**Who and why**
- The central workshop of a group of metalworking plants needs a battery rail transfer cart to move parts between halls. Hand trolleys and forklifts block the aisles today.
- The workshop builds 40 carts a year and repairs them itself, so wear parts must come off with ordinary tools.

**Load and duty**
- Payload 500 kg, on a flat deck that takes loads 3.0 m long and 0.9 m wide.
- Loads stand on 100 mm timbers laid across the deck. Badly placed, one timber end puts half the weight on the deck's edge, or one wheel carries all of it.
- At least 20 m/min loaded, on track falling up to 0.5%.
- 4 hours of loaded running per charge, at 24 V.

**Track and dock**
- Rail 15 kg/m, head 43 mm wide, 645 mm between the heads' inner sides, tops 5 mm above the concrete.
- Only the wheels may come lower than 10 mm above the rail head.
- Dock at the track's end: two sprung brushes at 23 mm pitch, centred 247 mm right of the track's centre line when facing the dock, working height 148 mm above the rail head.
- A separate charger with a plug must also serve. No driving while plugged in.

**Size and mass**
- Deck at most 420 mm above the rail head.
- At most 3.7 m long on the move; lane 1.5 m wide, centred on the track.
- At most 750 kg empty, for the workshop's hoist.

**Use and safety**
- The operator walks alongside with a wired or a radio control.
- Emergency stops to ISO 13850 on the cart and on both controls.
- Controls can be serviced with a load on deck; batteries are changed from above.
- One person can move a dead cart.
- Dust, damp floors, occasional drips.

**Cost**
- Aim: €9,000 per cart, parts and labour.

# The design

**What the wheels and the deck must carry**

I allow 600 kg for the empty cart, so 1,100 kg rolls. An even share is 2.7 kN a wheel. With the whole payload over one wheel it is 4.9 + 1.5 = 6.4 kN, and every wheel set is sized for that. A timber end on the deck's edge brings 2.45 kN.

Starting needs 162 N for rolling and flange rub (1.5% of the weight), 54 N for the slope and 110 N for 0.1 m/s²: 326 N at the treads.

**A drawer where the front axle would be**

The controls must be serviced under a load, so they can't sit below a hatch. A cabinet on the deck would take loading length. I put them in a drawer at the front end, 408 mm wide and 165 mm high. It slides out 500 mm, which brings its lid 36 mm clear of the deck.

The drawer fills the space where a through axle would run. Each front wheel therefore gets its own short shaft between two bearing boxes, as on a crane's end carriage. The rear wheels use the same boxes, and any wheel set drops out after four bolts; a driven one must first be freed from the coupling, and the right-hand one from its torque arm's anchor bolt, motor cable and brake release cable too.

The batteries go between the beams under a 492 x 740 mm hatch. Two sealed 12 V, 100 Ah blocks stand 215 mm high, and with tray, clamp and tie rods they reach 340 mm above the bottom of the wheel flanges. The hatch's underside lies at 375 mm. That stack largely sets the deck height, 367.5 mm above the rail head. Lithium cells would be lower and lighter, but mass isn't short and money is.

**Beams from plate**

Two box beams carry the deck. A 300 mm rolled channel weighs about 46 kg/m. Two 3.4 mm webs on a 232 x 4.8 mm flange weigh 25 kg/m, and the plates over the wheels can be cut to any outline. With the payload at mid-span on one beam and half the cart's weight spread along it, the moment over the 2,770 mm wheelbase is 4.4 kN m. The webs alone (99,500 mm³) see 44 MPa.

Everything in the frame is S235, laser cut, bent or sawn, then MAG welded. At 40 a year no press tool pays. Our cutting table is 2,500 mm long, so the deck is two plates with a seam at the hatch's rear edge, and the webs stop at 2,390 mm, where separate cheeks take over. Outriggers and 100 mm skirts hold up the deck's edges. With 2.45 kN on the very edge, an outrigger's root sees 35 MPa and a skirt 44 MPa.

**Seats that are never machined**

Milling a 3.3 m frame after welding would cost too much. Instead each wheel hangs in a bent 9.5 mm seat plate, and shims of 0.3 to 1.5 mm between the boxes and the seat level it. The bearings are spherical rollers 22208. They are generous for 3.2 kN each, but they forgive a seat that is slightly out of square and take the flange's side thrust. That thrust, taken as 1.3 kN at the tread, adds 1.1 kN to one of them. Bearing centres lie 73.5 mm from the wheel's middle, so the 45 mm wheel seat sees 4.3 kN x 73.5 mm = 316 N m, or 42 MPa beside its keyway.

The seat plates reach 111.5 mm below the axle. On a 250 mm tread that leaves 13.5 mm above the rail head; a 200 mm wheel would put them below it. The flanges' guiding faces are 636 mm apart, so the wheels have 9 mm of side play in the track.

The wheels are sand cast in 42CrMo4, with the dishes left as cast and the tread turned and hardened against grit. The boxes, 320 a year, are grey iron castings, symmetric about their diagonal so that one pattern fits all eight places. Shafts are turned from C45 and ground.

**Driving both rear wheels with one motor**

With the load over the front axle, the rear axle keeps about 2.9 kN. At a friction of 0.15 it can push 441 N. One driven wheel would manage 220 N and spin at the start. So both rear wheels are driven, from one motor; a second motor and controller would only add cost.

A single rigid rear shaft in four bearings would need seats in exact line. I use two half shafts and a double jaw coupling. Its spiders are 160 mm apart and bend 0.9 degrees each, which accepts 2.5 mm of offset. One hub can slide 4 mm either way before it is clamped.

The motor is a 24 V, 400 W DC unit giving 2.55 N m at 1,500 rpm. Through a 50:1 worm reducer at 68% efficiency that makes 87 N m, or 694 N at the treads against 326 N. The margin is for cold oil and dirty rail. Speed is 30 rpm x π x 0.25 m = 23.6 m/min. At the 135 N m peak the 28 mm shaft ends see 34 MPa in torsion beside their keyways, the coupling is rated at 160 N m, and the 150 mm torque arm pulls on the frame with 900 N.

A spring-applied brake sits on the motor's tail. A T-handle behind the rear plate releases it, and its switch then holds the stop circuit open. The worm runs backward poorly, so pushing a dead cart isn't practical. A cordless drill with a long 10 mm hex bit turns the worm's tail: 0.6 N m on level track, and about 9 m/min at 600 rpm.

**Current, cables and charging**

Three 12 mm cables follow the drawer in an energy chain of 90 mm radius lying on its side. Cables to the rear run in steel conduits. The stops on panel, pendant and radio act through one safety relay, which cuts contactor, brake and controller enable. All three stay in circuit whichever control is chosen. The selector only feeds the travel buttons of the chosen one, so the other can stop the cart but not drive it. The charger's plug bridges two pilot contacts and opens the same circuit. At the dock, voltage on the shoes cuts reverse only, so the cart can still drive off forward.

The hand controls and charging socket sit in a sheet pocket on the right-hand beam, 33 mm past the deck's edge. The lane has room for it.

**Order of building**

The frame is welded upside down on its deck, then painted. Drawer and wheel sets are built on the bench. The drawer goes in first, then each wheel set is jacked up, shimmed and bolted at gauge. The coupling is laid on from below. Tray, fuse box and batteries go in through the hatch, and the batteries are connected last.

**Check against the brief**

- Payload 500 kg: to be tested. Beams, outriggers and skirts hold by calculation, with at most 44 MPa against the 235 MPa yield of S235. So do the wheel shafts: 42 MPa in rotating bending, against about 100 that C45 endures beside a pressed and keyed seat. The seat plates, the hatch and the thin web behind the outriggers at ±600 mm, which has no diaphragm, need a loaded test. That web must also be worked out before release, and given diaphragms there if it yields.
- Load size: met, deck 3.3 x 1.0 m for loads of 3.0 x 0.9 m.
- Speed: met by calculation, 23.6 m/min against 20. It is open loop, so it will vary with load. With the load over the front axle the start needs a friction of 0.11 (326 N on 2.9 kN), so damp rail is to be tested.
- Running time: about 200 W from 2.4 kWh, using 70%, gives 8 hours against 4. To be tested.
- 24 V: met, two 12 V blocks in series.
- Rail: gauge met. The flanges reach 7.5 mm below the concrete, so each rail needs a groove along its inner side, at least 29 mm wide and, for worn wheels, 11 mm deep. I ask the buyer whether it is there; if not, it must be cut. Dock: place and height met, with the shoes' undersides 148 mm above the rail head; contact over the 9 mm of side play is to be tested.
- Ground clearance: met, 13.5 mm against 10 when new. Only 3.5 mm of tread wear is available before it fails, so wheels must be replaced by a tread diameter of 243 mm.
- Deck height 367.5 mm and length 3.3 m: met, against 420 mm and 3.7 m. With the drawer out for service the cart is 3.78 m long.
- Lane: met. The hanging pendant lead reaches furthest, 639 mm from the centre line against 750 mm.
- Mass: estimated at 600 kg against 750, to be weighed.
- Wired and radio control: both fitted.
- Emergency stops: those on the cart and the pendant latch, but ISO 13850 wants a yellow background, and the panel's legend plate is dark and the pendant grey. Both need a yellow one before release. Missed on the handset too. All three are in series in both modes. Bridging the handset's while the pendant is chosen would spare its battery, but ISO 13850 wants a stop to work in every mode. So the handset must be switched on for pendant work too, and a flat one stops the cart. But the handset is listed with a plain stop button, and ISO 13850 wants one that latches. Before release it must be chosen with a latching emergency stop on a yellow background. Separate charger: socket fitted in the pocket, to be tested. Charging interlock: provided, to be tested. The supply cable in the chain stays live when the isolator is off, with only the 40 A battery fuse guarding it. That stays open: a second isolator must go ahead of the cable, within reach when the deck is loaded.
- Service: met for the controls. Batteries and main fuse are reached from above, but only with the deck empty.
- Wear parts: wheel sets come off with a jack, spanners and hex keys. Missed for the wheels and bearings, which are pressed on their shafts and need a press or a puller. A looser fit would creep under the turning load, so I ask the buyer: may these two count as ordinary tools in the central workshop? If not, wheels and bearings must go on taper sleeves before release, with new shafts, wheels and bearing caps that leave room for the sleeves' nuts, and at a higher price.
- Dead cart: met by calculation, with 0.8 N m at the drill even up the 0.5% slope, provided a drill and bit are at hand.
- Dust, damp and drips: to be tested. Drawer lid and fuse box are sealed; the hatch has an open 1.5 mm gap.
- Cost: not costed; parts and labour must be priced against the €9,000. The unmachined plate frame, lead-acid batteries, single motor and common bearing box serve it.

The taper sleeves, the yellow backgrounds, the second isolator and the handset's latching stop named above aren't in the model: its wheels and bearings are pressed on their shafts, and its handset has only plain buttons.

design.py (build123d, millimetres) builds the pieces and their assembly, and ends with product, the parts list, where each made piece names the folder of its shop programs. Its other words: bodies: what moves as one, the first standing still; joins: how the copies of a body hold; joints: a tree, each at 0 in the pose drawn; holds_by: the pair that keeps a setting, or hand, or load; stops: copies that meet at the end of a range; loops: pins that close a linkage; couples: gears, screws, belts and cables; followers: pushed along until they touch; rolls: how it runs on the floor; cables: drawn only; order: each copy with the way it comes from, and how far; show: about six seconds of the product at work; along: threaded on before the wire is fixed; limp: a chain's hinge; carries: the load of its use; yearly: how many are made in a year; spec: the ratings, loads, sizes and flows of such a product; drives: what moves each axis; tools: tool points with their payload; unit: two parts of one bought reducer or screw. Part 1 of 4:

FILE: design.py
"""Battery rail transfer cart, 0.5 t: a welded deck on two box beams, four crane-type wheel sets and a driven rear axle.

x runs across the cart (the pocket is at +x), y along it (the control drawer is at -y), z up from the floor.
"""
from math import asin, atan2, cos, degrees, radians, sin, sqrt, tan

from build123d import *


# ---- Stock
WEB_T, PLATE, HEAVY = 3.42, 4.76, 9.53
SHEET, THICK_SHEET, TRAY_T = 1.52, 1.9, 3.04
FLAT_W, FLAT_T, BAR_T = 50, 5, 8
ANGLE, ANGLE_T = 40, 4
CLINCH = {4: (5.4, 7.9), 5: (6.4, 8.7)}  # a self-clinching nut's hole and body

# ---- Deck and hatch
DECK_L, DECK_W, DECK_Z = 3300, 1000, 380
UNDER = DECK_Z - PLATE
HATCH_W, HATCH_L, HATCH_Y, HATCH_GAP, HATCH_EDGE, HATCH_R = 492, 740, -535, 1.5, 13, 3
SEAM_Y = HATCH_Y + HATCH_L / 2 + HATCH_GAP  # two deck plates, butt welded and ground flush, as the table is 2500 long
HATCH_HOLE, HATCH_SINK = 6.6, 13.44  # for ISO 10642 M6
HATCH_RIB_L, HATCH_RIB_Y = 440, 120
WELD_NUT, WELD_COLLAR = {6: (11, 5, 8), 12: (19, 10, 14.8)}, 0.5  # DIN 929: across flats, high, hole
HATCH_SCREWS = [(sx * (HATCH_W / 2 - HATCH_EDGE), sy * (HATCH_L / 2 - HATCH_EDGE)) for sy in (-1, 1) for sx in (-1, 1)]
SKIRT_X, SKIRT_H, SKIRT_L = 485, 100, 3286
END_Y, END_Z, END_FOOT_X = 1637, 192, 463
NOTCH_Z, NOTCH_TOP_X, NOTCH_FOOT_X = 277, 207, 226
RATING_L, RATING_H, RATING_T, RATING_Y = 245, 88, 0.91, -752
RIVET_HOLE = 3.2
RIVETS = [(sy * (RATING_L / 2 - 7), sz * (RATING_H / 2 - 7)) for sy in (-1, 1) for sz in (-1, 1)]

# ---- Wheels, for 15 kg/m rail
TREAD_D, FLANGE_D, WHEEL_W, FLANGE_W, RIM_D = 250, 275, 90, 20, 210
HUB_D, DISH, DISH_DRAFT = 76, 30, 6
AXLE_Y, AXLE_Z, BEAM_X = 1385, FLANGE_D / 2, 343
CORNERS = [(1, -1), (-1, -1), (1, 1), (-1, 1)]

# ---- Box beams
BEAM_W, BEAM_Z, FLANGE_B, FLANGE_Y = 164, 75, 232, 1208
WEB_X, INNER_X, LEDGE_Z = BEAM_X + BEAM_W / 2, BEAM_X - BEAM_W / 2, BEAM_Z + PLATE
RIB_Y = 1195  # the webs are joined to their cheeks behind the lifting ribs
TOE_Z, SEAT_FOOT_Z = 46, 26
BOX_FACE, SEAT_R, WHEEL_SLOT = 68, 25, 100
SHIM_T, SHIM_W, SHIM_L, SHIM_GRIP, SHIM_HOLE = 0.91, 40, 60, 6, 13.5  # nominal; the same outline is cut from 0.3 to 1.52 sheet to level the wheels
SEAT_GAP = BOX_FACE + SHIM_T
SEAT_Z, SEAT_TOP = AXLE_Z + SEAT_GAP, AXLE_Z + SEAT_GAP + HEAVY
SEAT_END = END_Y - PLATE - AXLE_Y
BOLT_OFF, BOLT_X, FOOT_HOLE = 76, 78, 14.5  # M12, coarse clearance to ISO 273
WINDOW_W, WINDOW_H = 66, 47
EYE_D, EYE_X, EYE_Z = 30, 453, 253
CROSS_H, CROSS_B, CROSS_PITCH = 100, 50, 445
CROSS_Y = [RIB_Y - k * CROSS_PITCH for k in range(4)]
BAY_Y = (2 * HATCH_Y - CROSS_Y[3], CROSS_Y[3])
CONDUIT_D, CONDUIT_WALL, CONDUIT_X, CONDUIT_Z, CONDUIT_Y = 32, 2, 228, UNDER - CROSS_H / 2, (-960, 1210)
TUBE_PLAY = 0.5  # a tube lies against the deck's side of its hole
CABLE_HOLE, GROMMET_BORE = CONDUIT_D + 2 * TUBE_PLAY, 28
SLEEVE_Y, SLEEVE_Z = -905, 215
OUTRIGGER_Y = (-600, 0, 600)

# ---- Wheel sets, measured along the axle from the middle of the wheel
BOX_IN, BOX_W, BOSS_D, FOOT_L, FOOT_T = 50, 48, 122, 105, 20
BOX_STOCK, BOX_DRAFT, BOX_CORNER, BOX_CUTTER, BOX_STEP = 2.5, 1, 22, 15.875, 12
CAP_T, CAP_PCD, CAP_START = 9, 102, 15
BEARING_D, BEARING_BORE, BEARING_W, BEARING_AT = 80, 40, 23, 62  # roller bearing 22208
SEAL_D, SEAL_W, COLLAR_D = 68, 8, 50  # shaft seal DIN 3760
CAP_SEAL_D, CAP_SEAL_W, NECK_D, SEAL_PRESS = 52, 7, 35, 0.25  # shaft seal DIN 3760
CLIP_D, CLIP_W, CLIP_GROOVE = 37.5, 1.75, 1.85  # circlip DIN 471
SEAT_D, WHEEL_PRESS, RING_PRESS, SPACER_PRESS, SLIP, END_PLAY = 45, 0.04, 0.015, 0.035, 0.03, 0.3
SHAFT_END, DRIVE_D = 91, 28
WHEEL_KEY, REDUCER_KEY, HUB_KEY = (14, 9, 70, 5.5), (8, 7, 90, 4), (8, 7, 25, 4)  # DIN 6885 A: wide, high, long, deep in the shaft
NIPPLE_R, GREASE_Z = 72, BEARING_AT - BOX_IN + BEARING_W / 2
NIPPLE_AT = (NIPPLE_R * cos(radians(45)),) * 2
CORNER_R = (2 * BOX_FACE - BOX_CORNER) / sqrt(2)
CAP_HOLES = [(CAP_PCD / 2 * cos(radians(CAP_START + 60 * k)), CAP_PCD / 2 * sin(radians(CAP_START + 60 * k))) for k in range(6)]

# ---- Drive
# The two spiders stand 160 apart and bend 0.9 degrees each, so the half shafts may be 2.5 out of line.
HUB_OD, HUB_L, HUB_RING, HUB_GAP, COUPLING_SPAN = 65, 35, 10, 20, 200  # double jaw coupling size 28 with a drop-out spacer
HUB_X, HUB_SCREW_Y, SHELL_SEAT, SHELL_GAP = 10, 22.5, 12, 1
HUB_FLOAT = 4  # the hub on the short shaft can be clamped so far to either side of its place
HUB_AT = {1: HUB_X, -1: COUPLING_SPAN - HUB_X}  # from the centre line to each hub's clamp
REDUCER_L, WORM_Z, RATIO, MOTOR_FACE = 112, 63, 50, 110  # worm reducer size 063
REDUCER_X = HUB_X + HUB_L + REDUCER_L / 2
REDUCER_FACE, REDUCER_PCD, REDUCER_SPIGOT = 53, 95, 80
WORM_BOSS, WORM_BORE, WORM_HEX = MOTOR_FACE + 75, 25.06, 10
MOTOR_D, MOTOR_L, MOTOR_PCD, MOTOR_SPIGOT, MOTOR_SHAFT = 105, 195, 85, 70, 14  # IEC 71 B14 face
MOTOR_GLAND, BRAKE_LEAD = (84, 0, -30), (62, 0, -58)
BRAKE_D, BRAKE_L, BRAKE_PCD = 87, 38, 72
ARM_L, ARM_HOLE, BUSH_D, BUSH_L, BUSH_PRESS = 150, 9, 24, 18, 0.05
ARM_X = REDUCER_X + REDUCER_FACE
BUSH_X = ARM_X + HEAVY / 2
EYE_RISE, EYE_GAP, EYE_SHIM = 4, 4, (10, 16, 1)  # the torque eye's slot takes so much up and down; washer and shim rings fill its gap as found
TORQUE_BEAM_X = BUSH_X + BUSH_L / 2 + EYE_GAP
LEVER_AT, LEVER_R, LEVER_T, NIPPLE_D = 25, 102, 8, 6  # the brake's release lever: its pivot from the motor's tail, its arm, and the wire's nipple
RELEASE_Y, RELEASE_Z, RELEASE_TRAVEL = 1500, AXLE_Z + WORM_Z + LEVER_R, 20  # its handle, behind the rear plate just over the notch

# ---- Battery bay
BATTERY_L, BATTERY_W, BATTERY_H, BATTERY_Y, POST = 330, 172, 215, -420, (140, -55)  # BCI group 31, each size within 2
BATTERY_GAP, BATTERY_PLAY = 4, 3  # between the two blocks, and all round them
TRAY_W = round(BATTERY_L + 2 * (BATTERY_PLAY + TRAY_T))
TRAY_L, TRAY_H, MAT_T, ROD_OFF, ROD_L, TRAY_BOLT_X = 670, 25, 3, 195, 260, 135
BEARER_Y = (-845, BATTERY_Y - ROD_OFF, BATTERY_Y + ROD_OFF)
TRAY_Z = LEDGE_Z + BAR_T
FLOOR_Z = TRAY_Z + TRAY_T
CLAMP_Z = FLOOR_Z + MAT_T + BATTERY_H
FUSE_W, FUSE_L, FUSE_H, FUSE_Y, FUSE_EARS = 200, 120, 75, -725, [(-112, 40), (112, 40)]

# ---- Control drawer
DRAWER_W, DRAWER_H, DRAWER_Z, FACE_Y = 408, 165, 90, -1588
DRAWER_L, DRAWER_T, DRAWER_TRAVEL = 400, 2.28, 500  # drawn out, its lid is 36 clear of the deck's edge
RIM_W, GASKET_W, GASKET_T, GASKET_GAP = 12, 10, 6, 4.1
DRAWER_Y, BACK_Y = FACE_Y + DRAWER_L / 2, FACE_Y + DRAWER_L
LID_H, LID_PLAY, LID_SCREW_Y, LID_SCREW_Z = 21, 0.3, 150, 245
SLIDE_T, SLIDE_H, SLIDE_L, SLIDE_Z = 19, 51, 550, 116
SLIDE_Y = FACE_Y + 2 + SLIDE_L / 2
SLIDE_SCREW_Y, SLIDE_WALL, SLIDE_ACCESS = (-137, 53), 1.8, 11
# The slides need 0.2 to 0.8 over their width. Shims cut from 0.3 to 3.04 sheet give them that between the painted faces, as these are found.
SLIDE_PLAY, SLIDE_SHIM_W, SLIDE_SHIM_L = 0.5, 20, 45
SLIDE_ROOM = SLIDE_T + SLIDE_PLAY
HANGER_X, HANGER_Y, HANGER_Z, HANGER_TAP_Y = DRAWER_W / 2 + SLIDE_ROOM + SHEET, -1581, 80, 29
RUNNER_L, RUNNER_TAP_Y = 256, 100
RUNNER_Y = SEAT_GAP + HEAVY - AXLE_Y + RUNNER_L / 2
PANEL_Z, PANEL_PITCH, PANEL_HOLE, METER_HOLE, LEGEND_T = 187, 58.5, 22.3, 45.5, 1
PANEL_X = [(k - 2.5) * PANEL_PITCH for k in range(6)]
ISOLATOR_SCREW_X, STOP_TRAVEL, ISOLATOR_TRAVEL = 19, 5, 8
HANDLE_W, HANDLE_Z = 84, 122
GEAR_W, GEAR_L, GEAR_Y, STANDOFF = 370, 260, -1345, 10
GEAR_Z = DRAWER_Z + STANDOFF + THICK_SHEET
GEAR_POSTS = [(sx * (GEAR_W / 2 - 10), GEAR_Y + sy * (GEAR_L / 2 - 10)) for sx in (-1, 1) for sy in (-1, 1)]
RAIL_Y, RAIL_L, RAIL_H, RAIL_SCREW_X = -1280, 356, 7.5, 172  # top-hat rail EN 60715
POWER_POLES = (5, 5, 5, 5, 10, 10)  # the widths of four terminals for 2.5 mm2 and two for 10 mm2
POWER_BLOCK, CONTROL_BLOCK, MODULE = (sum(POWER_POLES), 52, 48, 52, POWER_POLES), (84, 52, 48, 52, (6,) * 14), (18, 80, 50, 68)  # wide, deep, shoulder, nose, poles
RELAY, SAFETY_RELAY, OVERLOAD = (16, 72, 40, 62), (22.5, 96, 60, 76), (45, 72, 50, 70)
RAIL_ROW, RAIL_GAP = [SAFETY_RELAY, *[RELAY] * 4, OVERLOAD, POWER_BLOCK, CONTROL_BLOCK, MODULE, MODULE, POWER_BLOCK], 0.2  # relays: forward, reverse, dock, charging
RAIL_PITCH = [device[0] + RAIL_GAP for device in RAIL_ROW]
SAFETY_X, *RELAY_X, OVERLOAD_X, MOTOR_BLOCK_X, CONTROL_BLOCK_X, FUSE_HOLDER_X, BREAKER_X, SUPPLY_BLOCK_X = [sum(RAIL_PITCH[:k]) + (pitch - sum(RAIL_PITCH)) / 2 for k, pitch in enumerate(RAIL_PITCH)]
GLAND_X, GLAND_Z, ANTENNA_X, ANTENNA_Z = (MOTOR_BLOCK_X, CONTROL_BLOCK_X, SUPPLY_BLOCK_X), 190, 180, 225
CONTROLLER_AT, CONTACTOR_AT, RESISTOR_AT, RECEIVER_AT = (-95, -1400), (30, -1400), (72, -1400), (125, -1400)
CONTROLLER_EARS, CONTACTOR_EARS, RESISTOR_EARS, RECEIVER_EARS = [(-70, 0), (70, 0)], [(0, -34), (0, 34)], [(0, -24), (0, 24)], [(0, -50), (0, 50)]

# ---- Energy chain and cable clips
# The chain lies on its side on a shelf. Each 100 of the drawer's travel rolls one link of the fixed run into the bend, and one is left over.
CABLE_D, CHAIN_R, CHAIN_PITCH = 12, 90, 50
CHAIN_H, CHAIN_W, CHAIN_BAR, CHAIN_WALL, CHAIN_PIN = 35, 66, 5, 8, 10
CHAIN_KINKS = [0] * 6 + [30] * 6 + [0]  # at each link's first pin, with the drawer shut
CHAIN_Y, CHAIN_END_L, CHAIN_END_SCREWS = -1185, 50, [(28, CHAIN_W / 2 + s * 12) for s in (-1, 1)]
SHELF_W, SHELF_L, SHELF_Y, SHELF_Z, TOW_L = 231, 300, -1025, 145, 184
CHAIN_Z = SHELF_Z + WEB_T + 0.5
LANE_W = (CHAIN_W - 2 * CHAIN_WALL) / 3
LANES = [CHAIN_W / 2 + k * LANE_W for k in (-1, 0, 1)]  # motor, control and supply cable, each between its own dividers
P_CLIP_EAR, P_CLIP_T, BAY_CLIP_Y, MOTOR_CLIP_Y, CHEEK_CLIP_Y = 14, 1.5, -900, 1250, (1320, 1480)
P_CLIP_R = CABLE_D / 2 + P_CLIP_T
PORT_X, LAMP_CLIP_X = (-75, -35), 205  # the fuse box's ports for the control and supply cables, and the lamp leads' clips in the bay

# ---- Lamps, charging contacts and pocket
LAMP_Y, LAMP_D, LAMP_H, LAMP_BASE, LAMP_EAR_X, LAMP_HOLE = 1583, 72, 84, 22, 48, 14
LENS_BORE, LENS_THREAD, LAMP_GLAND, LAMP_LEAD_D, CHEEK_HOLE = 68, 8, 16, 6, 12
CONTACT_X, CONTACT_Y, CONTACT_W, CONTACT_L, CONTACT_H = 247, 1570, 44, 120, 32
CONTACT_SCREW_Y, SHOE_X, SHOE_W, SHOE_L, SHOE_H, SHOE_RAMP = (-45, 45), (-11.5, 11.5), 12, 110, 14, 10
POCKET_Y, POCKET_L, POCKET_OUT, POCKET_SLOPE, POCKET_TOP, POCKET_BACK = -993, 240, 108, 35, 243, 272
POCKET_SCREW_Y, POCKET_SCREW_Z, DRAIN_Y, DRAIN_W = 102, 260, 40, 12
SOCKET_Y, SOCKET_W, SOCKET_T, SOCKET_L, SOCKET_EAR = -1020, 44, 22, 84, 33  # level with the pocket's screws, so that the plug passes over the rim
HANDSET_Y, HANDSET_H = -1080, 140
PENDANT_Y, PENDANT_D, PENDANT_BODY, PENDANT_STOP = -971, 40, 85, 68
PENDANT_L, PENDANT_LEAN, GUARD_D, LEAD_D = 216, 30, 16, 7
LEAD_CLIP_Y, HANK_Y, HANK_R, HANK_PITCH, HANK_TURNS = -965, -997, 44, 7.2, 7.5

BASE = (Align.CENTER, Align.CENTER, Align.MIN)
TOP = (Align.CENTER, Align.CENTER, Align.MAX)


# ======== Sections that several pieces share

def corner(sketch, *spots):
    """The sketch's corners that lie at these spots."""
    return [sketch.vertices().sort_by_distance((x, y, 0))[0] for x, y in spots]


def strip(points, t, r):
    """Section of a bent strip, t thick to the left of the points, with inside radius r."""
    line = [Vector(p) for p in points]
    lefts = [Vector(a.Y - b.Y, b.X - a.X).normalized() for a, b in zip(line, line[1:])]
    mitres = [p + (a + b) * (t / (1 + a.dot(b))) for p, a, b in zip(line[1:], lefts, lefts[1:])]
    with BuildSketch() as section:
        Polygon(*line, line[-1] + lefts[-1] * t, *mitres[::-1], line[0] + lefts[0] * t, align=None)
        for p, q, a, b in zip(line[1:], mitres, lefts, lefts[1:]):
            outside, inside = (p, q) if a.cross(b).Z > 0 else (q, p)
            fillet(corner(section, (outside.X, outside.Y)), r + t)
            fillet(corner(section, (inside.X, inside.Y)), r)
    return section.sketch


def outline(*points):
    """Half section of a round piece, from (radius, height) corners, ready to revolve about Z."""
    with BuildSketch(Plane.XZ) as section:
        Polygon(*points, align=None)
    return section.sketch


def sector(inner, outer, middle, angle):
    """Part of a ring, centred on the direction middle."""
    with BuildSketch() as shape:
        Polygon((0, 0), *[(2 * outer * cos(radians(middle + k * angle / 2)), 2 * outer * sin(radians(middle + k * angle / 2))) for k in (-1, 0, 1)], align=None)
        Circle(outer, mode=Mode.INTERSECT)
        Circle(inner, mode=Mode.SUBTRACT)
    return shape.sketch


def pan(width, length, height, t):
    """A sheet with four walls folded up; the end walls cover the edges of the sides."""
    bend, relief = 2 * t, 3 * t
    with BuildPart() as part:
        for plane, span, run in ((Plane.XZ, width, length), (Plane.YZ, length, width)):
            with BuildSketch(plane):
                add(strip([(-span / 2, height), (-span / 2, 0), (span / 2, 0), (span / 2, height)], t, t))
            extrude(amount=run / 2 - bend, both=True)
        with BuildSketch(Plane.XY.offset(relief)):
            with GridLocations(width - t, 0, 2, 1):
                Rectangle(t, length - 2 * t - 1)
            with GridLocations(0, length - t, 1, 2):
                Rectangle(width, t)
        extrude(amount=height - relief)
    return part.part


def ring(bore, outside, length):
    with BuildPart() as part:
        with BuildSketch():
            Circle(outside / 2)
            Circle(bore / 2, mode=Mode.SUBTRACT)
        extrude(amount=length)
    return part.part


def flat_bar(length, width, t, holes=()):
    """A sawn flat along X, with holes (x, y, diameter)."""
    with BuildPart() as part:
        with BuildSketch():
            Rectangle(length, width)
            for x, y, d in holes:
                with Locations((x, y)):
                    Circle(d / 2, mode=Mode.SUBTRACT)
        extrude(amount=t)
    return part.part


# ======== Deck and frame

def make_front_deck():
    with BuildPart() as part:
        with BuildSketch() as sketch:
            Rectangle(DECK_W, DECK_L / 2 + SEAM_Y, align=(Align.CENTER, Align.MAX))
            Rectangle(HATCH_W + 2 * HATCH_GAP, HATCH_L + 2 * HATCH_GAP, align=(Align.CENTER, Align.MAX), mode=Mode.SUBTRACT)
            fillet(corner(sketch, *[(s * (HATCH_W / 2 + HATCH_GAP), -HATCH_L - 2 * HATCH_GAP) for s in (-1, 1)]), HATCH_R + HATCH_GAP)
        extrude(amount=PLATE)
    return part.part


def make_rear_deck():
    with BuildPart() as part:
        with BuildSketch():
            Rectangle(DECK_W, DECK_L / 2 - SEAM_Y, align=(Align.CENTER, Align.MIN))
        extrude(amount=PLATE)
    return part.part


def make_hatch():
    with BuildPart() as part:
        with BuildSketch():
            RectangleRounded(HATCH_W, HATCH_L, HATCH_R)
        extrude(amount=PLATE)
        with Locations(Plane.XY.offset(PLATE)):
            Hole(3)  # M6, for a lifting eye
            with Locations(*HATCH_SCREWS):
                CounterSinkHole(HATCH_HOLE / 2, HATCH_SINK / 2, counter_sink_angle=90)
    return part.part


def make_hatch_rib():
    return flat_bar(HATCH_RIB_L, LEDGE_W, FLAT_T)


def make_beam_web():
    with BuildPart() as part:
        with BuildSketch():
            Rectangle(2 * RIB_Y, UNDER - LEDGE_Z, align=(Align.CENTER, Align.MIN))
        extrude(amount=WEB_T)
    return part.part


POCKET_HOLES = [(y, POCKET_SCREW_Z) for y in (POCKET_Y - POCKET_SCREW_Y, POCKET_Y + POCKET_SCREW_Y, SOCKET_Y - SOCKET_EAR, SOCKET_Y + SOCKET_EAR, LEAD_CLIP_Y)]


def make_sleeve_web():
    with BuildPart() as part:
        add(make_beam_web())
        with Locations((SLEEVE_Y, SLEEVE_Z - TUBE_PLAY - LEDGE_Z)):
            Hole(CABLE_HOLE / 2)
    return part.part


def make_pocket_web():
    with BuildPart() as part:
        add(make_sleeve_web())
        with Locations(*[(y, z - LEDGE_Z) for y, z in POCKET_HOLES]):
            Hole(WELD_NUT[6][2] / 2)
    return part.part


def make_cheek():
    """The web over a wheel; X runs from the axle toward the cart's end."""
    start, top, leg, seat = RIB_Y - AXLE_Y, UNDER - AXLE_Z, -SEAT_GAP - HEAVY, SEAT_TOP - AXLE_Z
    ledge, toe, nut = LEDGE_Z - AXLE_Z, TOE_Z + PLATE - AXLE_Z, -BOLT_OFF + 15
    kink = FLANGE_Y - AXLE_Y + PLATE * (sqrt(2) - 1)
    with BuildPart() as part:
        with BuildSketch() as sketch:
            Polygon((start, ledge), (kink, ledge), (kink + ledge - toe, toe), (leg - 24, toe), (leg - 24, nut), (leg, nut), (leg, seat), (SEAT_END, seat), (SEAT_END, top), (start, top), align=None)
            fillet(corner(sketch, (leg, seat)), SEAT_R + HEAVY)
            fillet(corner(sketch, (kink + ledge - toe, toe), (leg - 24, nut)), PLATE)
            with Locations((BOLT_OFF, seat)):
                RectangleRounded(WINDOW_W, 2 * WINDOW_H, 6, mode=Mode.SUBTRACT)
        extrude(amount=WEB_T)
    return part.part


CHEEK_TAPS = [(y - AXLE_Y, CONDUIT_Z - P_CLIP_EAR - AXLE_Z, WEB_T) for y in CHEEK_CLIP_Y] + [(back - CHAIN_Y - AXLE_Y, CHAIN_Z + up - AXLE_Z, WEB_T) for back, up in CHAIN_END_SCREWS]


def make_inner_cheek():
    """With holes for two cable clips, the energy chain's fixed end and a lamp lead's grommet; it serves all four corners."""
    with BuildPart() as part:
        add(make_cheek())
        with Locations(*CHEEK_TAPS):
            Hole(2)  # M4
        with Locations((LAMP_Y - AXLE_Y, CONDUIT_Z - AXLE_Z)):
            Hole(CHEEK_HOLE / 2)
    return part.part


def make_beam_flange():
    with BuildPart() as part:
        with BuildSketch():
            Rectangle(2 * FLANGE_Y, FLANGE_B)
        extrude(amount=PLATE)
    return part.part


def make_flange_toe():
    """Drops from the beam's flange to the wheel seat; the origin is on the axle."""
    start, high, low, end = FLANGE_Y - AXLE_Y, BEAM_Z - AXLE_Z, TOE_Z - AXLE_Z, -SEAT_GAP - HEAVY
    with BuildPart() as part:
        with BuildSketch(Plane.YZ):
            add(strip([(start, high), (start + high - low, low), (end, low)], PLATE, PLATE))
        extrude(amount=FLANGE_B / 2, both=True)
        with BuildSketch(Plane.XY.offset(low)):
            with Locations((0, end)):
                RectangleRounded(WHEEL_SLOT, 80, 6)
        extrude(amount=PLATE, mode=Mode.SUBTRACT)
    return part.part


def bent_seat():
    """The bent plate that both bearing boxes of a wheel are bolted to; the origin is on the axle."""
    with BuildPart() as part:
        with BuildSketch(Plane.YZ):
            add(strip([(-SEAT_GAP, SEAT_FOOT_Z - AXLE_Z), (-SEAT_GAP, SEAT_GAP), (SEAT_END, SEAT_GAP)], HEAVY, SEAT_R))
        extrude(amount=FLANGE_B / 2, both=True)
        with BuildSketch():
            RectangleRounded(WHEEL_SLOT, 260, 8)
        extrude(amount=AXLE_Z, both=True, mode=Mode.SUBTRACT)
        with Locations((-BOLT_X, BOLT_OFF), (BOLT_X, BOLT_OFF)):
            Hole(WELD_NUT[12][2] / 2)
        with Locations(Plane.XZ):
            with Locations((-BOLT_X, -BOLT_OFF), (BOLT_X, -BOLT_OFF)):
                Hole(WELD_NUT[12][2] / 2)
    return part.part


LAMP_TAPS = [(s * LAMP_EAR_X, LAMP_Y - AXLE_Y) for s in (-1, 1)]
CONTACT_TAPS = [(CONTACT_X - BEAM_X, CONTACT_Y + y - AXLE_Y) for y in CONTACT_SCREW_Y]


def make_lamp_seat():
    with BuildPart() as part:
        add(bent_seat())
        with Locations((0, LAMP_Y - AXLE_Y)):
            Hole(LAMP_HOLE / 2)
        with Locations(*LAMP_TAPS):
            Hole(2.5)  # M5
    return part.part


def make_wheel_seat():
    with BuildPart() as part:
        add(bent_seat())
        with Locations(*CONTACT_TAPS):
            Hole(2.5)  # M5
    return part.part


def make_diaphragm():
    with BuildPart() as part:
        with BuildSketch() as sketch:
            Rectangle(BEAM_W - 2 * WEB_T, UNDER - LEDGE_Z)
            chamfer(sketch.vertices(), 10)
            Circle(30, mode=Mode.SUBTRACT)
        extrude(amount=WEB_T)
    return part.part


def rib(foot):
    """Outline of a rib that stands on a ledge at height foot and widens to the skirt; the origin is where web and deck meet."""
    with BuildSketch() as sketch:
        Polygon((0, 0), (0, foot - UNDER), ((FLANGE_B - BEAM_W) / 2, foot - UNDER), (SKIRT_X - WEB_X, -SKIRT_H), (SKIRT_X - WEB_X, 0), align=None)
        chamfer(corner(sketch, (0, 0)), 8)
    return sketch.sketch


def make_lifting_rib():
    with BuildPart() as part:
        extrude(rib(LEDGE_Z), HEAVY)
        with Locations((EYE_X - WEB_X, EYE_Z - UNDER)):
            Hole(EYE_D / 2)
    return part.part


def make_axle_rib():
    with BuildPart() as part:
        extrude(rib(SEAT_TOP), PLATE)
    return part.part


KNEE_L = AXLE_Y - SEAT_GAP - HEAVY - RIB_Y - HEAVY / 2


def make_knee_rib():
    with BuildPart() as part:
        with BuildSketch():
            Rectangle((FLANGE_B - BEAM_W) / 2, KNEE_L)
        extrude(amount=PLATE)
    return part.part


def make_outrigger():
    with BuildPart() as part:
        with BuildSketch() as sketch:
            Polygon((0, 0), (0, -90), (SKIRT_X - WEB_X, -70), (SKIRT_X - WEB_X, 0), align=None)
            chamfer(corner(sketch, (0, 0)), 8)
        extrude(amount=PLATE)
    return part.part


def make_skirt():
    return flat_bar(SKIRT_L, SKIRT_H, FLAT_T)


def make_rating_skirt():
    return flat_bar(SKIRT_L, SKIRT_H, FLAT_T, [(RATING_Y + y, z, RIVET_HOLE) for y, z in RIVETS])


def make_rating_plate():
    with BuildPart() as part:
        with BuildSketch():
            RectangleRounded(RATING_L, RATING_H, 2)
            with Locations(*RIVETS):
                Circle(RIVET_HOLE / 2, mode=Mode.SUBTRACT)
        extrude(amount=RATING_T)
    return part.part


def make_end_plate():
    foot, notch = END_Z - UNDER, NOTCH_Z - UNDER
    half = [(NOTCH_TOP_X, notch), (NOTCH_FOOT_X, foot), (END_FOOT_X, foot), (SKIRT_X, 0)]
    with BuildPart() as part:
        with BuildSketch() as sketch:
            Polygon(*[(-x, z) for x, z in half[::-1]], *half, align=None)
            for (x, z), r in zip(half, (18, 12, 10)):
                fillet(corner(sketch, (x, z), (-x, z)), r)
        extrude(amount=PLATE)
    return part.part


def make_cross_member():
    """A pressed channel; its back lies on z = 0 and its flanges stand up."""
    with BuildPart() as part:
        with BuildSketch(Plane.YZ):
            add(strip([(-CROSS_H / 2, CROSS_B), (-CROSS_H / 2, 0), (CROSS_H / 2, 0), (CROSS_H / 2, CROSS_B)], PLATE, PLATE))
        extrude(amount=INNER_X, both=True)
        with Locations((-CONDUIT_X, -TUBE_PLAY), (CONDUIT_X, -TUBE_PLAY)):
            Hole(CABLE_HOLE / 2)
        with Locations(*[(s * REDUCER_X, s * (RELEASE_Z - CONDUIT_Z)) for s in (-1, 1)]):  # for the brake release's adjuster, whichever flange is up
            Hole(3.3)
    return part.part


BEARER_HOLES = [(x, CROSS_H / 2, BAY_Y[1] - HATCH_Y - y) for x, y in HATCH_SCREWS[2:]]
P_CLIP_TAPS = [(-x - P_CLIP_EAR, -CROSS_H / 2, BAY_CLIP_Y - BAY_Y[0]) for x in (*PORT_X, LAMP_CLIP_X, -LAMP_CLIP_X)]


def make_hatch_bearer():
    with BuildPart() as part:
        add(make_cross_member())
        with Locations(*[Location(spot, (-90, 0, 0)) for spot in BEARER_HOLES]):
            Hole(WELD_NUT[6][2] / 2, PLATE)
        with Locations(*[Location(spot, (90, 0, 0)) for spot in P_CLIP_TAPS]):
            Hole(2, PLATE)  # M4
    return part.part


LEDGE_L, LEDGE_W = BAY_Y[1] - BAY_Y[0] - 2 * CROSS_B, 30
STIFFENER_L = CROSS_PITCH - CROSS_B


def make_hatch_ledge():
    return flat_bar(LEDGE_L, LEDGE_W, FLAT_T)


def make_deck_stiffener():
    return flat_bar(STIFFENER_L, FLAT_W, FLAT_T)


BEAM_TAP, BEAM_TAP_L, BEAM_DRILL_L = (MOTOR_CLIP_Y + P_CLIP_EAR - AXLE_Y, UNDER - AXLE_Z - ARM_L - FLAT_W, HEAVY / 2), 9, 12  # for the motor cable's clip


def make_torque_beam():
    """A deck stiffener with the slotted eye for the reducer's torque arm, which is the origin."""
    top = UNDER - AXLE_Z - ARM_L
    with BuildPart() as part:
        with BuildSketch() as sketch:
            Polygon((RIB_Y - AXLE_Y, top), (RIB_Y - AXLE_Y, top - FLAT_W), (-70, top - FLAT_W), (-20, -22), (20, -22), (70, top - FLAT_W), (SEAT_END, top - FLAT_W), (SEAT_END, top), align=None)
            fillet(corner(sketch, (-70, top - FLAT_W), (-20, -22), (20, -22), (70, top - FLAT_W)), 20)
            SlotCenterToCenter(2 * EYE_RISE, 11, rotation=90, mode=Mode.SUBTRACT)
        extrude(amount=HEAVY)
        with Locations(Location(BEAM_TAP, (90, 0, 0))):
            Hole(2, BEAM_TAP_L)  # M4
            Hole(1.65, BEAM_DRILL_L)
    return part.part


def make_conduit():
    return ring(CONDUIT_D - 2 * CONDUIT_WALL, CONDUIT_D, CONDUIT_Y[1] - CONDUIT_Y[0])


def make_cable_sleeve():
    return ring(CONDUIT_D - 2 * CONDUIT_WALL, CONDUIT_D, BEAM_W)


def angle_bar(length, taps, size):
    """A sawn equal angle along Z, tapped through the leg that lies along Y."""
    with BuildPart() as part:
        with BuildSketch():
            Polygon((0, 0), (ANGLE, 0), (ANGLE, ANGLE_T), (ANGLE_T, ANGLE_T), (ANGLE_T, ANGLE), (0, ANGLE), align=None)
        extrude(amount=length / 2, both=True)
        with Locations(*[Location(spot, (0, -90, 0)) for spot in taps]):
            Hole(size / 2, ANGLE_T)
    return part.part


HANGER_L = SEAT_Z - HANGER_Z
HANGER_TAPS = [(0, HANGER_TAP_Y, s * (HANGER_Z + HANGER_L / 2 - SLIDE_Z)) for s in (-1, 1)]
RUNNER_TAPS = [(s * RUNNER_TAP_Y, SLIDE_Z - LEDGE_Z - FLAT_W / 2) for s in (-1, 1)]


def make_drawer_hanger():
    """Carries the slide's front end on the back of one leg; both ends are tapped alike, so that it serves either side."""
    return angle_bar(HANGER_L, HANGER_TAPS, 5)


def make_drawer_runner():
    """Carries the slide's rear half. It stands on the beam's flange and butts against the wheel seat."""
    return flat_bar(RUNNER_L, FLAT_W, BAR_T, [(x, y, 5) for x, y in RUNNER_TAPS])  # M5


def make_slide_shim():
    """Pushed up between the slide and the frame; its foot stands out to be gripped until the screw is through."""
    with BuildPart() as part:
        with BuildSketch():
            with Locations((0, SLIDE_SHIM_L / 2 - SLIDE_H / 2 - SHIM_GRIP)):
                RectangleRounded(SLIDE_SHIM_W, SLIDE_SHIM_L, 2)
            Circle(2.75, mode=Mode.SUBTRACT)
        extrude(amount=SHEET)
    return part.part


def make_chain_shelf():
    """Bears both runs of the energy chain; it ends short of the battery tray."""
    with BuildPart() as part:
        with BuildSketch() as sketch:
            Rectangle(SHELF_W, SHELF_L, align=(Align.MIN, Align.CENTER))
            fillet(sketch.vertices().group_by(Axis.X)[-1], 10)
        extrude(amount=WEB_T)
    return part.part


def make_release_bracket():
    """Hangs from the deck; the origin is on the brake release's axis."""
    with BuildPart() as part:
        with BuildSketch():
            Rectangle(FLAT_W, UNDER - RELEASE_Z, align=(Align.CENTER, Align.MIN))
            Circle(FLAT_W / 2)
            Circle(6.25, mode=Mode.SUBTRACT)
        extrude(amount=PLATE)
    return part.part


BEARER_L, BEARER_TAPS = 2 * INNER_X - 2, [(k * TRAY_BOLT_X, 0) for k in (-1, 0, 1)]


def make_tray_bearer():
    return flat_bar(BEARER_L, FLAT_W, BAR_T, [(x, y, 8) for x, y in BEARER_TAPS])  # M8


# ======== Wheel sets; Z runs outward along the axle from the middle of the wheel

def dish(side):
    """Half section of the hollow cast into one face of the wheel."""
    face, floor = side * WHEEL_W / 2, side * (WHEEL_W / 2 - DISH)
    above, lean = face + side * DISH, DISH_DRAFT
    with BuildSketch(Plane.XZ) as section:
        Polygon((HUB_D / 2 - lean, above), (HUB_D / 2 + lean, floor), (RIM_D / 2 - lean, floor), (RIM_D / 2 + lean, above), align=None)
        fillet(corner(section, (HUB_D / 2 + lean, floor), (RIM_D / 2 - lean, floor)), 10)
    return section.sketch


WHEEL_ROOT_R, WHEEL_TIP_R, WHEEL_CHAMFER = 4, 5, 2


def make_wheel():
    half, inside = WHEEL_W / 2, FLANGE_W - WHEEL_W / 2
    with BuildPart() as part:
        with BuildSketch(Plane.XZ) as section:
            Polygon((SEAT_D / 2, -half), (FLANGE_D / 2, -half), (FLANGE_D / 2, inside), (TREAD_D / 2, inside), (TREAD_D / 2, half), (SEAT_D / 2, half), align=None)
            fillet(corner(section, (TREAD_D / 2, inside)), WHEEL_ROOT_R)
            fillet(corner(section, (FLANGE_D / 2, inside)), WHEEL_TIP_R)
            chamfer(corner(section, (TREAD_D / 2, half), (FLANGE_D / 2, -half)), WHEEL_CHAMFER)
            chamfer(corner(section, (SEAT_D / 2, half), (SEAT_D / 2, -half)), 1)
        revolve(axis=Axis.Z)
        for side in (-1, 1):
            revolve(dish(side), Axis.Z, mode=Mode.SUBTRACT)
        with BuildSketch():
            Rectangle(key_top(SEAT_D, WHEEL_KEY) + 0.3, WHEEL_KEY[0], align=(Align.MIN, Align.CENTER))
        extrude(amount=half, both=True, mode=Mode.SUBTRACT)
    return part.part


def key_floor(d, key):
    return d / 2 - key[3]


def key_top(d, key):
    return key_floor(d, key) + key[1]


def key_seat(d, key, z):
    """Where a key lies on its shaft: X along the shaft, Z out of the keyway's floor."""
    return Plane((key_floor(d, key), 0, z), x_dir=(0, 0, 1), z_dir=(1, 0, 0))


def make_key(key):
    with BuildPart() as part:
        with BuildSketch():
            SlotOverall(key[2], key[0])
        extrude(amount=key[1])
    return part.part


JOURNAL_R, CLIP_AT = (BEARING_BORE + RING_PRESS) / 2, BEARING_AT + BEARING_W
SEAT_RADIUS, SEAT_STOP = (SEAT_D + WHEEL_PRESS) / 2, WHEEL_W / 2 + 0.5  # the seat stands out of the wheel, whose width so has no part in the bearing's place
DRIVE_R = (DRIVE_D - SLIP) / 2
# Half sections (radius, height), each from a shaft's end to the collar
OUTER_END = [(JOURNAL_R - 1, SHAFT_END), (JOURNAL_R, SHAFT_END - 1), (JOURNAL_R, SEAT_STOP), (SEAT_RADIUS - 0.5, SEAT_STOP), (SEAT_RADIUS, SEAT_STOP - 2), (SEAT_RADIUS, -WHEEL_W / 2), (COLLAR_D / 2, -WHEEL_W / 2)]
INNER_END = [(JOURNAL_R - 1, -SHAFT_END), (JOURNAL_R, 1 - SHAFT_END), (JOURNAL_R, -BEARING_AT), (COLLAR_D / 2 - 0.6, -BEARING_AT), (COLLAR_D / 2, 1.5 - BEARING_AT)]


def stub(end, neck):
    """The end that reaches into the coupling's hub; its tip and its shoulder lie so far from the cart's centre line."""
    end, neck = end - BEAM_X, neck - BEAM_X
    return [(DRIVE_R - 1, end), (DRIVE_R, end + 1), (DRIVE_R, neck), (NECK_D / 2 - 0.6, neck), (NECK_D / 2, neck + 1.5), (NECK_D / 2, -SHAFT_END)]


DRIVE_STUB, SHORT_STUB = stub(HUB_AT[1] + 1, HUB_AT[1] + HUB_L + REDUCER_L), stub(HUB_AT[-1] + HUB_FLOAT, HUB_AT[-1] + HUB_L + HUB_FLOAT)
HUB_KEYWAY = {sx: (DRIVE_D, HUB_KEY, HUB_AT[sx] + shift + HUB_L / 2 - BEAM_X) for sx, shift in ((1, 0), (-1, HUB_FLOAT))}
IDLE_KEYWAYS = [(SEAT_D, WHEEL_KEY, 0)]
DRIVE_KEYWAYS = IDLE_KEYWAYS + [(DRIVE_D, REDUCER_KEY, REDUCER_X - BEAM_X), HUB_KEYWAY[1]]
SHORT_KEYWAYS = IDLE_KEYWAYS + [HUB_KEYWAY[-1]]


def shaft(inner_end, keyways):
    with BuildPart() as part:
        revolve(outline((0, inner_end[0][1]), *inner_end, *OUTER_END[::-1], (0, SHAFT_END)), Axis.Z)
        with Locations((0, 0, CLIP_AT), (0, 0, -CLIP_AT - CLIP_GROOVE)):
            add(ring(CLIP_D, COLLAR_D, CLIP_GROOVE), mode=Mode.SUBTRACT)
        for d, key, z in keyways:
            with BuildSketch(key_seat(d, key, z)):
                SlotOverall(key[2], key[0])
            extrude(amount=key[1], mode=Mode.SUBTRACT)
    return part.part


def make_idle_shaft():
    return shaft(INNER_END, IDLE_KEYWAYS)


def make_drive_shaft():
    return shaft(DRIVE_STUB + INNER_END, DRIVE_KEYWAYS)


def make_short_drive_shaft():
    return shaft(SHORT_STUB + INNER_END, SHORT_KEYWAYS)


SPACER_L, SPACER_BORE, SPACER_CHAMFER = BEARING_AT - SEAT_STOP, 2 * JOURNAL_R - SPACER_PRESS, 0.6


def make_wheel_spacer():
    """The outer seal's track, hardened and ground. It is warmed to 150 C and pressed up to the shaft's shoulder, so that it turns with the shaft and nothing passes under it."""
    with BuildPart() as part:
        Cylinder(COLLAR_D / 2, SPACER_L, align=BASE)
        Hole(SPACER_BORE / 2)
        chamfer(part.edges().filter_by(GeomType.CIRCLE), SPACER_CHAMFER)
    return part.part


def box_casting(height, stock=BOX_STOCK):
    """The corner box as it leaves the sand, with stock on and under its two feet; it is symmetric about its diagonal."""
    face, back = BOX_FACE + stock, BOX_FACE - FOOT_T - stock
    cut = BOX_FACE - BOX_CORNER - stock
    with BuildPart() as part:
        with BuildSketch() as sketch:
            Polygon((-FOOT_L, face), (-FOOT_L, back), (0, back), (back, 0), (back, -FOOT_L), (face, -FOOT_L), (face, cut), (cut, face), align=None)
            Circle(BOSS_D / 2 + 1)
            root = -sqrt((BOSS_D / 2 + 1) ** 2 - back ** 2)
            fillet(corner(sketch, (root, back), (back, root)), 8)
            fillet(corner(sketch, (-FOOT_L, back), (back, -FOOT_L)), 6)
        extrude(amount=height, taper=BOX_DRAFT)
    return part.part


LUG_PATH = (-FOOT_L - 10, -BOLT_OFF + 14, BOX_FACE - FOOT_T - BOX_CUTTER / 2)  # the cutter's way under a foot: from, to, across
CAP_TAP, CAP_DRILL, NIPPLE_TAP = 14, 18, 8


def make_bearing_box():
    """X and Y point at the two legs of the seat; the wheel lies below z = 0."""
    shoulder, bolt_z = BEARING_AT - BOX_IN, BOLT_X - BOX_IN
    start, end, across = LUG_PATH
    with BuildPart() as part:
        add(box_casting(BOX_W))
        split(bisect_by=Plane.YZ.offset(BOX_FACE), keep=Keep.BOTTOM)
        split(bisect_by=Plane.ZX.offset(BOX_FACE), keep=Keep.BOTTOM)
        with BuildSketch(Plane.XY.offset(BOX_STEP)):
            with Locations(((start + end) / 2, across), Location((across, (start + end) / 2), 90)):
                SlotCenterToCenter(end - start, BOX_CUTTER)
        extrude(amount=BOX_W, mode=Mode.SUBTRACT)
        revolve(outline((0, 0), (SEAL_D / 2, 0), (SEAL_D / 2, shoulder), (BEARING_D / 2, shoulder), (BEARING_D / 2, BOX_W - 1), (BEARING_D / 2 + 1, BOX_W), (0, BOX_W)), Axis.Z, mode=Mode.SUBTRACT)
        with Locations(Location((-BOLT_OFF, BOX_FACE, bolt_z), (-90, 0, 0)), Location((BOX_FACE, -BOLT_OFF, bolt_z), (0, 90, 0))):
            Hole(FOOT_HOLE / 2, FOOT_T)
        with Locations(Plane.XY.offset(BOX_W)):
            with Locations(*CAP_HOLES):
                Hole(3, CAP_TAP)  # M6
                Hole(2.5, CAP_DRILL)
            with Locations(NIPPLE_AT):
                Hole(3, NIPPLE_TAP)  # M6
                Hole(2.5, BOX_W - GREASE_Z)
        with Locations(GREASE_WAY):
            Hole(2.1, CORNER_R - BEARING_D / 2 + 1)
            Hole(2.5, 5.5)  # M5, plugged
        with Locations(RIM_PORT):
            Hole(3, NIPPLE_TAP)  # M6
            Hole(2.5, RIM_PORT_R - BEARING_D / 2 + 1)
    return part.part


GREASE_WAY = Plane((CORNER_R / sqrt(2), CORNER_R / sqrt(2), GREASE_Z), z_dir=(1, 1, 0)).location
# A second grease port, in the rim. The inner boxes have their nipple here, where it points down and toward the cart's end; the port that isn't used is plugged
RIM_PORT_R = BOSS_D / 2 + 0.7
RIM_PORT = Plane((-RIM_PORT_R / sqrt(2), -RIM_PORT_R / sqrt(2), GREASE_Z), z_dir=(-1, -1, 0)).location


def make_box_shim():
    """Pushed in between a box's foot and the seat once the wheel set is jacked up; its back stands out to be gripped until the bolt is through."""
    with BuildPart() as part:
        with BuildSketch():
            with Locations((0, BOLT_OFF - FOOT_L - SHIM_GRIP + SHIM_L / 2)):
                RectangleRounded(SHIM_W, SHIM_L, 3)
            Circle(SHIM_HOLE / 2, mode=Mode.SUBTRACT)
        extrude(amount=SHIM_T)
    return part.part


CAP_SPIGOT = BOX_IN + BOX_W - CLIP_AT - END_PLAY
CAP_R, CAP_BORE, CAP_FLOOR = BEARING_D / 2 - 0.04, 70, -2
CAP_OUTSIDE = [(CAP_R - 0.8, -CAP_SPIGOT), (CAP_R, 0.8 - CAP_SPIGOT), (CAP_R, 0), (BOSS_D / 2, 0), (BOSS_D / 2, CAP_T - 1.5), (BOSS_D / 2 - 1.5, CAP_T)]


def make_bearing_cap():
    with BuildPart() as part:
        revolve(outline((0, CAP_FLOOR), (CAP_BORE / 2, CAP_FLOOR), (CAP_BORE / 2, -CAP_SPIGOT), *CAP_OUTSIDE, (0, CAP_T)), Axis.Z)
        with Locations(*CAP_HOLES):
            Hole(3.3)
    return part.part


CAP_HOLE = NECK_D + 3
CAP_SEAT = [(CAP_SEAL_D / 2 + 0.5, CAP_T), (CAP_SEAL_D / 2, CAP_T - 0.5), (CAP_SEAL_D / 2, CAP_T - CAP_SEAL_W), (CAP_HOLE / 2, CAP_T - CAP_SEAL_W), (CAP_HOLE / 2, CAP_FLOOR)]


def make_open_cap():
    with BuildPart() as part:
        add(make_bearing_cap())
        revolve(outline((0, CAP_T), *CAP_SEAT, (0, CAP_FLOOR)), Axis.Z, mode=Mode.SUBTRACT)
    return part.part


def make_inner_ring():
    with BuildPart() as part:
        revolve(outline((BEARING_BORE / 2 + 1, 0), (28, 0), (28, 3), (26, 3), (26, BEARING_W - 3), (28, BEARING_W - 3), (28, BEARING_W), (BEARING_BORE / 2 + 1, BEARING_W), (BEARING_BORE / 2, BEARING_W - 1), (BEARING_BORE / 2, 1)), Axis.Z)
    return part.part


def make_outer_ring():
    with BuildPart() as part:
        revolve(outline((34.5, 0), (BEARING_D / 2 - 1, 0), (BEARING_D / 2, 1), (BEARING_D / 2, BEARING_W - 1), (BEARING_D / 2 - 1, BEARING_W), (34.5, BEARING_W), (34.5, BEARING_W - 3.05), (26.03, BEARING_W - 3.05), (26.03, 3.05), (34.5, 3.05)), Axis.Z)
    return part.part


def make_shaft_seal(bore, outside, width):
    """Its back is on z = 0; the lip opens toward +z. It is fitted lip outward, so that spent grease lifts the lip and escapes, and dirt stays out."""
    r, big = bore / 2, (outside + SEAL_PRESS) / 2
    with BuildPart() as part:
        revolve(outline((r + 1, 0), (big - 0.5, 0), (big, 0.5), (big, width), (big - 2, width), (big - 2, 2), (r + 2.5, 2), (r + 2.5, width - 1), (r + 0.6, width - 1), (r, width - 2), (r, width - 3)), Axis.Z)
    return part.part


def make_circlip():
    with BuildPart() as part:
        with BuildSketch():
            with Locations((-1, 0)):
                Circle(CLIP_D / 2 + 3.4)
            add(sector(CLIP_D / 2, CLIP_D / 2 + 6, 0, 36))
            Circle(CLIP_D / 2, mode=Mode.SUBTRACT)
            Rectangle(CLIP_D, 2, align=(Align.MIN, Align.CENTER), mode=Mode.SUBTRACT)
            with Locations((21.5, 4), (21.5, -4)):
                Circle(1.25, mode=Mode.SUBTRACT)
        extrude(amount=CLIP_W)
    return part.part


def make_grease_nipple():
    with BuildPart() as part:
        revolve(outline((0, -5.5), (3, -5.5), (3, 3), (2.2, 5), (2.2, 6.5), (3.25, 8), (2, 10.5), (0, 10.5)), Axis.Z)
        with BuildSketch():
            RegularPolygon(3.5, 6, major_radius=False)
        extrude(amount=3)
        Hole(0.8)
    return part.part


# ======== Drive

def jaws(start):
    """Section of the four jaws that reach into a spider."""
    with BuildSketch() as section:
        for k in range(4):
            add(sector(19, HUB_OD / 2, start + 90 * k, 25))
    return section.sketch


JAW_L, HUB_TAP = HUB_GAP - 2.5, 16
HUB_SCREWS = [Location((0, s * HUB_SCREW_Y, HUB_L / 2), (0, -90, 0)) for s in (-1, 1)]


def make_coupling_hub():
    """Its clamp is a half round that is laid on the shaft and its key from the side; the jaws point to -z."""
    with BuildPart() as part:
        with BuildSketch():
            Circle(HUB_OD / 2)
            Rectangle(HUB_OD, HUB_OD, align=(Align.MIN, Align.CENTER), mode=Mode.INTERSECT)
            Circle(DRIVE_D / 2, mode=Mode.SUBTRACT)
            Rectangle(key_top(DRIVE_D, HUB_KEY) + 0.3, HUB_KEY[0] + 0.02, align=(Align.MIN, Align.CENTER), mode=Mode.SUBTRACT)
        extrude(amount=HUB_L)
        Cylinder(HUB_OD / 2, HUB_RING, align=TOP)
        extrude(jaws(22.5), -HUB_RING - JAW_L)
        with Locations(*HUB_SCREWS):
            Hole(4, HUB_TAP)  # M8
    return part.part

def make_coupling_shell():
    with BuildPart() as part:
        with BuildSketch(Plane.XY.offset(0.5)):
            Circle(HUB_OD / 2)
            with Locations((-SHELL_GAP, 0)):
                Rectangle(HUB_OD, HUB_OD, align=(Align.MAX, Align.CENTER), mode=Mode.INTERSECT)
            Circle(DRIVE_R, mode=Mode.SUBTRACT)
        extrude(amount=HUB_L - 0.5)
        with Locations(*[place * Pos(0, 0, HUB_OD / 2) for place in HUB_SCREWS]):
            CounterBoreHole(4.5, 7, HUB_OD / 2 - SHELL_SEAT)
    return part.part


def make_coupling_spacer():
    half = COUPLING_SPAN / 2 - HUB_RING - HUB_GAP
    with BuildPart() as part:
        Cylinder(HUB_OD / 2, 2 * half)
        Hole(15)
        extrude(jaws(67.5), half + JAW_L)
        extrude(jaws(22.5), -half - JAW_L)
    return part.part


def make_coupling_spider():
    with BuildPart() as part:
        with BuildSketch():
            Circle(18.8)
            for k in range(8):
                add(sector(16, HUB_OD / 2, 45 * k, 20))
            Circle(15, mode=Mode.SUBTRACT)
        extrude(amount=HUB_GAP / 2, both=True)
    return part.part


def polar(diameter, count, start):
    return [(diameter / 2 * cos(radians(start + 360 * k / count)), diameter / 2 * sin(radians(start + 360 * k / count))) for k in range(count)]


ARM_HOLES, MOTOR_HOLES, BRAKE_HOLES = polar(REDUCER_PCD, 4, 45), polar(MOTOR_PCD, 4, 45), polar(BRAKE_PCD, 3, 30)
TAIL_HOLES = [(x, -y) for x, y in BRAKE_HOLES]
WORM = Plane((-MOTOR_FACE, WORM_Z, 0), x_dir=(0, 0, 1), z_dir=(1, 0, 0))  # on the reducer: the motor's face, with Z along the worm


def make_reducer_housing():
    """Z is the output's axis and Y is up; the motor's flange faces -X."""
    with BuildPart() as part:
        with BuildSketch() as sketch:
            with Locations((0, 15)):
                Rectangle(144, 174)
            fillet(sketch.vertices().group_by(Axis.Y)[0], 36)
            fillet(sketch.vertices().group_by(Axis.Y)[-1], 12)
        extrude(amount=REDUCER_FACE - 3, both=True)
        with BuildSketch():  # cooling fins
            with Locations((0, 15)):
                Rectangle(150, 180)
                RectangleRounded(128, 158, 30, mode=Mode.SUBTRACT)
        grooves = extrude(amount=3, both=True, mode=Mode.PRIVATE)
        with Locations(*[(0, 0, z) for z in (-36, -24, 24, 36)]):
            add(grooves, mode=Mode.SUBTRACT)
        with Locations((72, 0)):  # and ribs across its back
            with GridLocations(0, 15, 1, 5):
                Box(6, 7, 2 * REDUCER_FACE, mode=Mode.SUBTRACT)
        Cylinder(58, 2 * REDUCER_FACE)
        Cylinder(REDUCER_SPIGOT / 2, REDUCER_L - 1)
        with Locations(WORM):
            Cylinder(MOTOR_D / 2, 8, align=BASE)
            Cylinder(28, WORM_BOSS, align=BASE)
            with Locations(*MOTOR_HOLES):
                Hole(3.3, 8)
            Hole(MOTOR_SPIGOT / 2 + 0.02, 3)
            Hole(WORM_BORE / 2, WORM_BOSS)
            with Locations((0, 0, MOTOR_FACE)):
                Cylinder(17, 90.2, mode=Mode.SUBTRACT)
        Cylinder(56, 40.2, mode=Mode.SUBTRACT)
        Hole(22.53)
        with Locations(*[(x, y, REDUCER_FACE) for x, y in ARM_HOLES]):
            Hole(4, 16)
        for plane, height in ((Plane.ZX.offset(102).shift_origin((35, 102, 0)), 14), (Plane((-72, -25, 0), z_dir=(-1, 0, 0)), 4)):  # breather and drain plug
            with BuildSketch(plane):
                RegularPolygon(8.5, 6, major_radius=False)
            extrude(amount=height)
    return part.part


def make_worm_wheel():
    with BuildPart() as part:
        Cylinder(22.5, REDUCER_L)
        Cylinder(30, 40)
        Cylinder(49, 28)
        with BuildSketch():
            Circle(DRIVE_D / 2)
            Rectangle(key_top(DRIVE_D, REDUCER_KEY) + 0.3, REDUCER_KEY[0], align=(Align.MIN, Align.CENTER))
        extrude(amount=REDUCER_L, both=True, mode=Mode.SUBTRACT)
    return part.part


def make_worm():
    """Z runs from the motor's face into the reducer. With the brake released, a cordless drill with a long hex bit, put through the rear notch into its tail, starts or winds a dead cart: 0.6 N m, and 9 m a minute at 600 rpm."""
    with BuildPart() as part:
        revolve(outline((0, 4), (12.5, 4), (12.5, MOTOR_FACE - 45), (16, MOTOR_FACE - 45), (16, MOTOR_FACE - 38), (13.5, MOTOR_FACE - 36), (13.5, MOTOR_FACE + 36), (16, MOTOR_FACE + 38), (16, MOTOR_FACE + 45), (12.5, MOTOR_FACE + 45), (12.5, MOTOR_FACE + 60), (0, MOTOR_FACE + 60)), Axis.Z)
        with BuildSketch():
            Circle(MOTOR_SHAFT / 2)
            Rectangle(9.3, 5, align=(Align.MIN, Align.CENTER))
        extrude(amount=33, mode=Mode.SUBTRACT)
        with BuildSketch(Plane.XY.offset(MOTOR_FACE + 60)):
            RegularPolygon(WORM_HEX / 2, 6, major_radius=False)
        extrude(amount=-12, mode=Mode.SUBTRACT)
    return part.part


def make_worm_cap():
    """Shuts the boss over the worm's tail, outside its oil seal."""
    with BuildPart() as part:
        revolve(outline((0, -8), (WORM_BORE / 2 - 1, -8), (WORM_BORE / 2, -6), (WORM_BORE / 2, 0), (16, 0), (16, 2), (14, 3), (0, 3)), Axis.Z)
    return part.part


def make_motor_stator():
    r, tail = MOTOR_D / 2, -MOTOR_L
    with BuildPart() as part:
        revolve(outline((8.53, 2.5), (MOTOR_SPIGOT / 2, 2.5), (MOTOR_SPIGOT / 2, 0), (r, 0), (r, -16), (r - 3, -16), (r - 3, tail + 45), (r, tail + 45), (r, tail + 3), (r - 3, tail), (8.53, tail),
                        (8.53, tail + 15), (42, tail + 15), (42, -130), (34, -130), (34, -35), (42, -35), (42, -18), (8.53, -18)), Axis.Z)
        with Locations((60, 0, -32)):  # terminal box and gland
            Box(26, 50, 52)
        with Locations(Location(MOTOR_GLAND, (0, 90, 0))):
            Cylinder(11, 12, align=TOP)
        with Locations((0, 0, tail + 26)):  # brush caps
            Cylinder(11, MOTOR_D + 12, rotation=(90, 0, 0))
            Cylinder(42, 22, mode=Mode.SUBTRACT)
        with Locations(*MOTOR_HOLES):
            Hole(3, 12)
        with Locations(*[(x, y, tail) for x, y in TAIL_HOLES]):
            Hole(2, 10)
    return part.part


def make_motor_rotor():
    tail = -MOTOR_L
    with BuildPart() as part:
        revolve(outline((0, 30), (MOTOR_SHAFT / 2 - 0.5, 30), (MOTOR_SHAFT / 2, 29.5), (MOTOR_SHAFT / 2, 2), (8.5, 2), (8.5, -18.1), (12, -18.1), (12, -26), (28, -26), (33, -37), (33, -128), (28, -140), (18, -140),
                        (18, tail + 18), (12, tail + 18), (12, tail + 15.1), (8.5, tail + 15.1), (8.5, tail - 1), (6, tail - 1), (6, tail - 22), (0, tail - 22)), Axis.Z)
        with Locations((6.5, 0, 17)):  # keys
            Box(5, 5, 22)
        with Locations((5.5, 0, tail - 11)):
            Box(4, 4, 16)
    return part.part


YOKE_R, YOKE_T = BRAKE_D / 2 + 3, 5


def make_brake_body():
    """Friction plate, armature and magnet, with the pivots of the release lever along X; it stands on the motor's tail."""
    with BuildPart() as part:
        revolve(outline((14, 0), (BRAKE_D / 2, 0), (BRAKE_D / 2, BRAKE_L - 2), (BRAKE_D / 2 - 2, BRAKE_L), (14, BRAKE_L), (14, 11.1), (31, 11.1), (31, 3.9), (14, 3.9)), Axis.Z)
        with Locations(*[Plane((s * (BRAKE_D / 2 - 1), 0, LEVER_AT), z_dir=(s, 0, 0)) for s in (-1, 1)]):
            Cylinder(4.5, YOKE_R - BRAKE_D / 2 + 0.9, align=BASE)
            Cylinder(3, YOKE_R + YOKE_T - BRAKE_D / 2 + 2, align=BASE)
        with Locations((0, -BRAKE_D / 2, 12)):  # the switch that opens when it is released by hand
            Box(28, 24, 14)
        with Locations(*BRAKE_HOLES):
            Hole(2.25)
    return part.part


def make_brake_lever():
    """A yoke that swings about X, with its arm along Y; the brake's springs push it back."""
    with BuildPart() as part:
        extrude(sector(YOKE_R, YOKE_R + YOKE_T, 90, 170), 5, both=True)
        with Locations(*[Plane((s * YOKE_R, 0, 0), z_dir=(s, 0, 0)) for s in (-1, 1)]):
            Cylinder(7, YOKE_T, align=BASE)
        Cylinder(3.05, 2 * BRAKE_D, rotation=(0, 90, 0), mode=Mode.SUBTRACT)
        with BuildSketch():
            with Locations((0, YOKE_R + 1)):
                Rectangle(LEVER_T, LEVER_R - YOKE_R + 9, align=(Align.CENTER, Align.MIN))
            with Locations((0, LEVER_R + 4)):  # the fork for the wire
                Rectangle(2, 16, mode=Mode.SUBTRACT)
        extrude(amount=LEVER_T / 2, both=True)
    return part.part


def make_release_nipple():
    """Clamped on the wire's end, behind the lever's fork."""
    with BuildPart() as part:
        Cylinder(NIPPLE_D / 2, LEVER_T, rotation=(0, 90, 0))
        Hole(0.8)
    return part.part
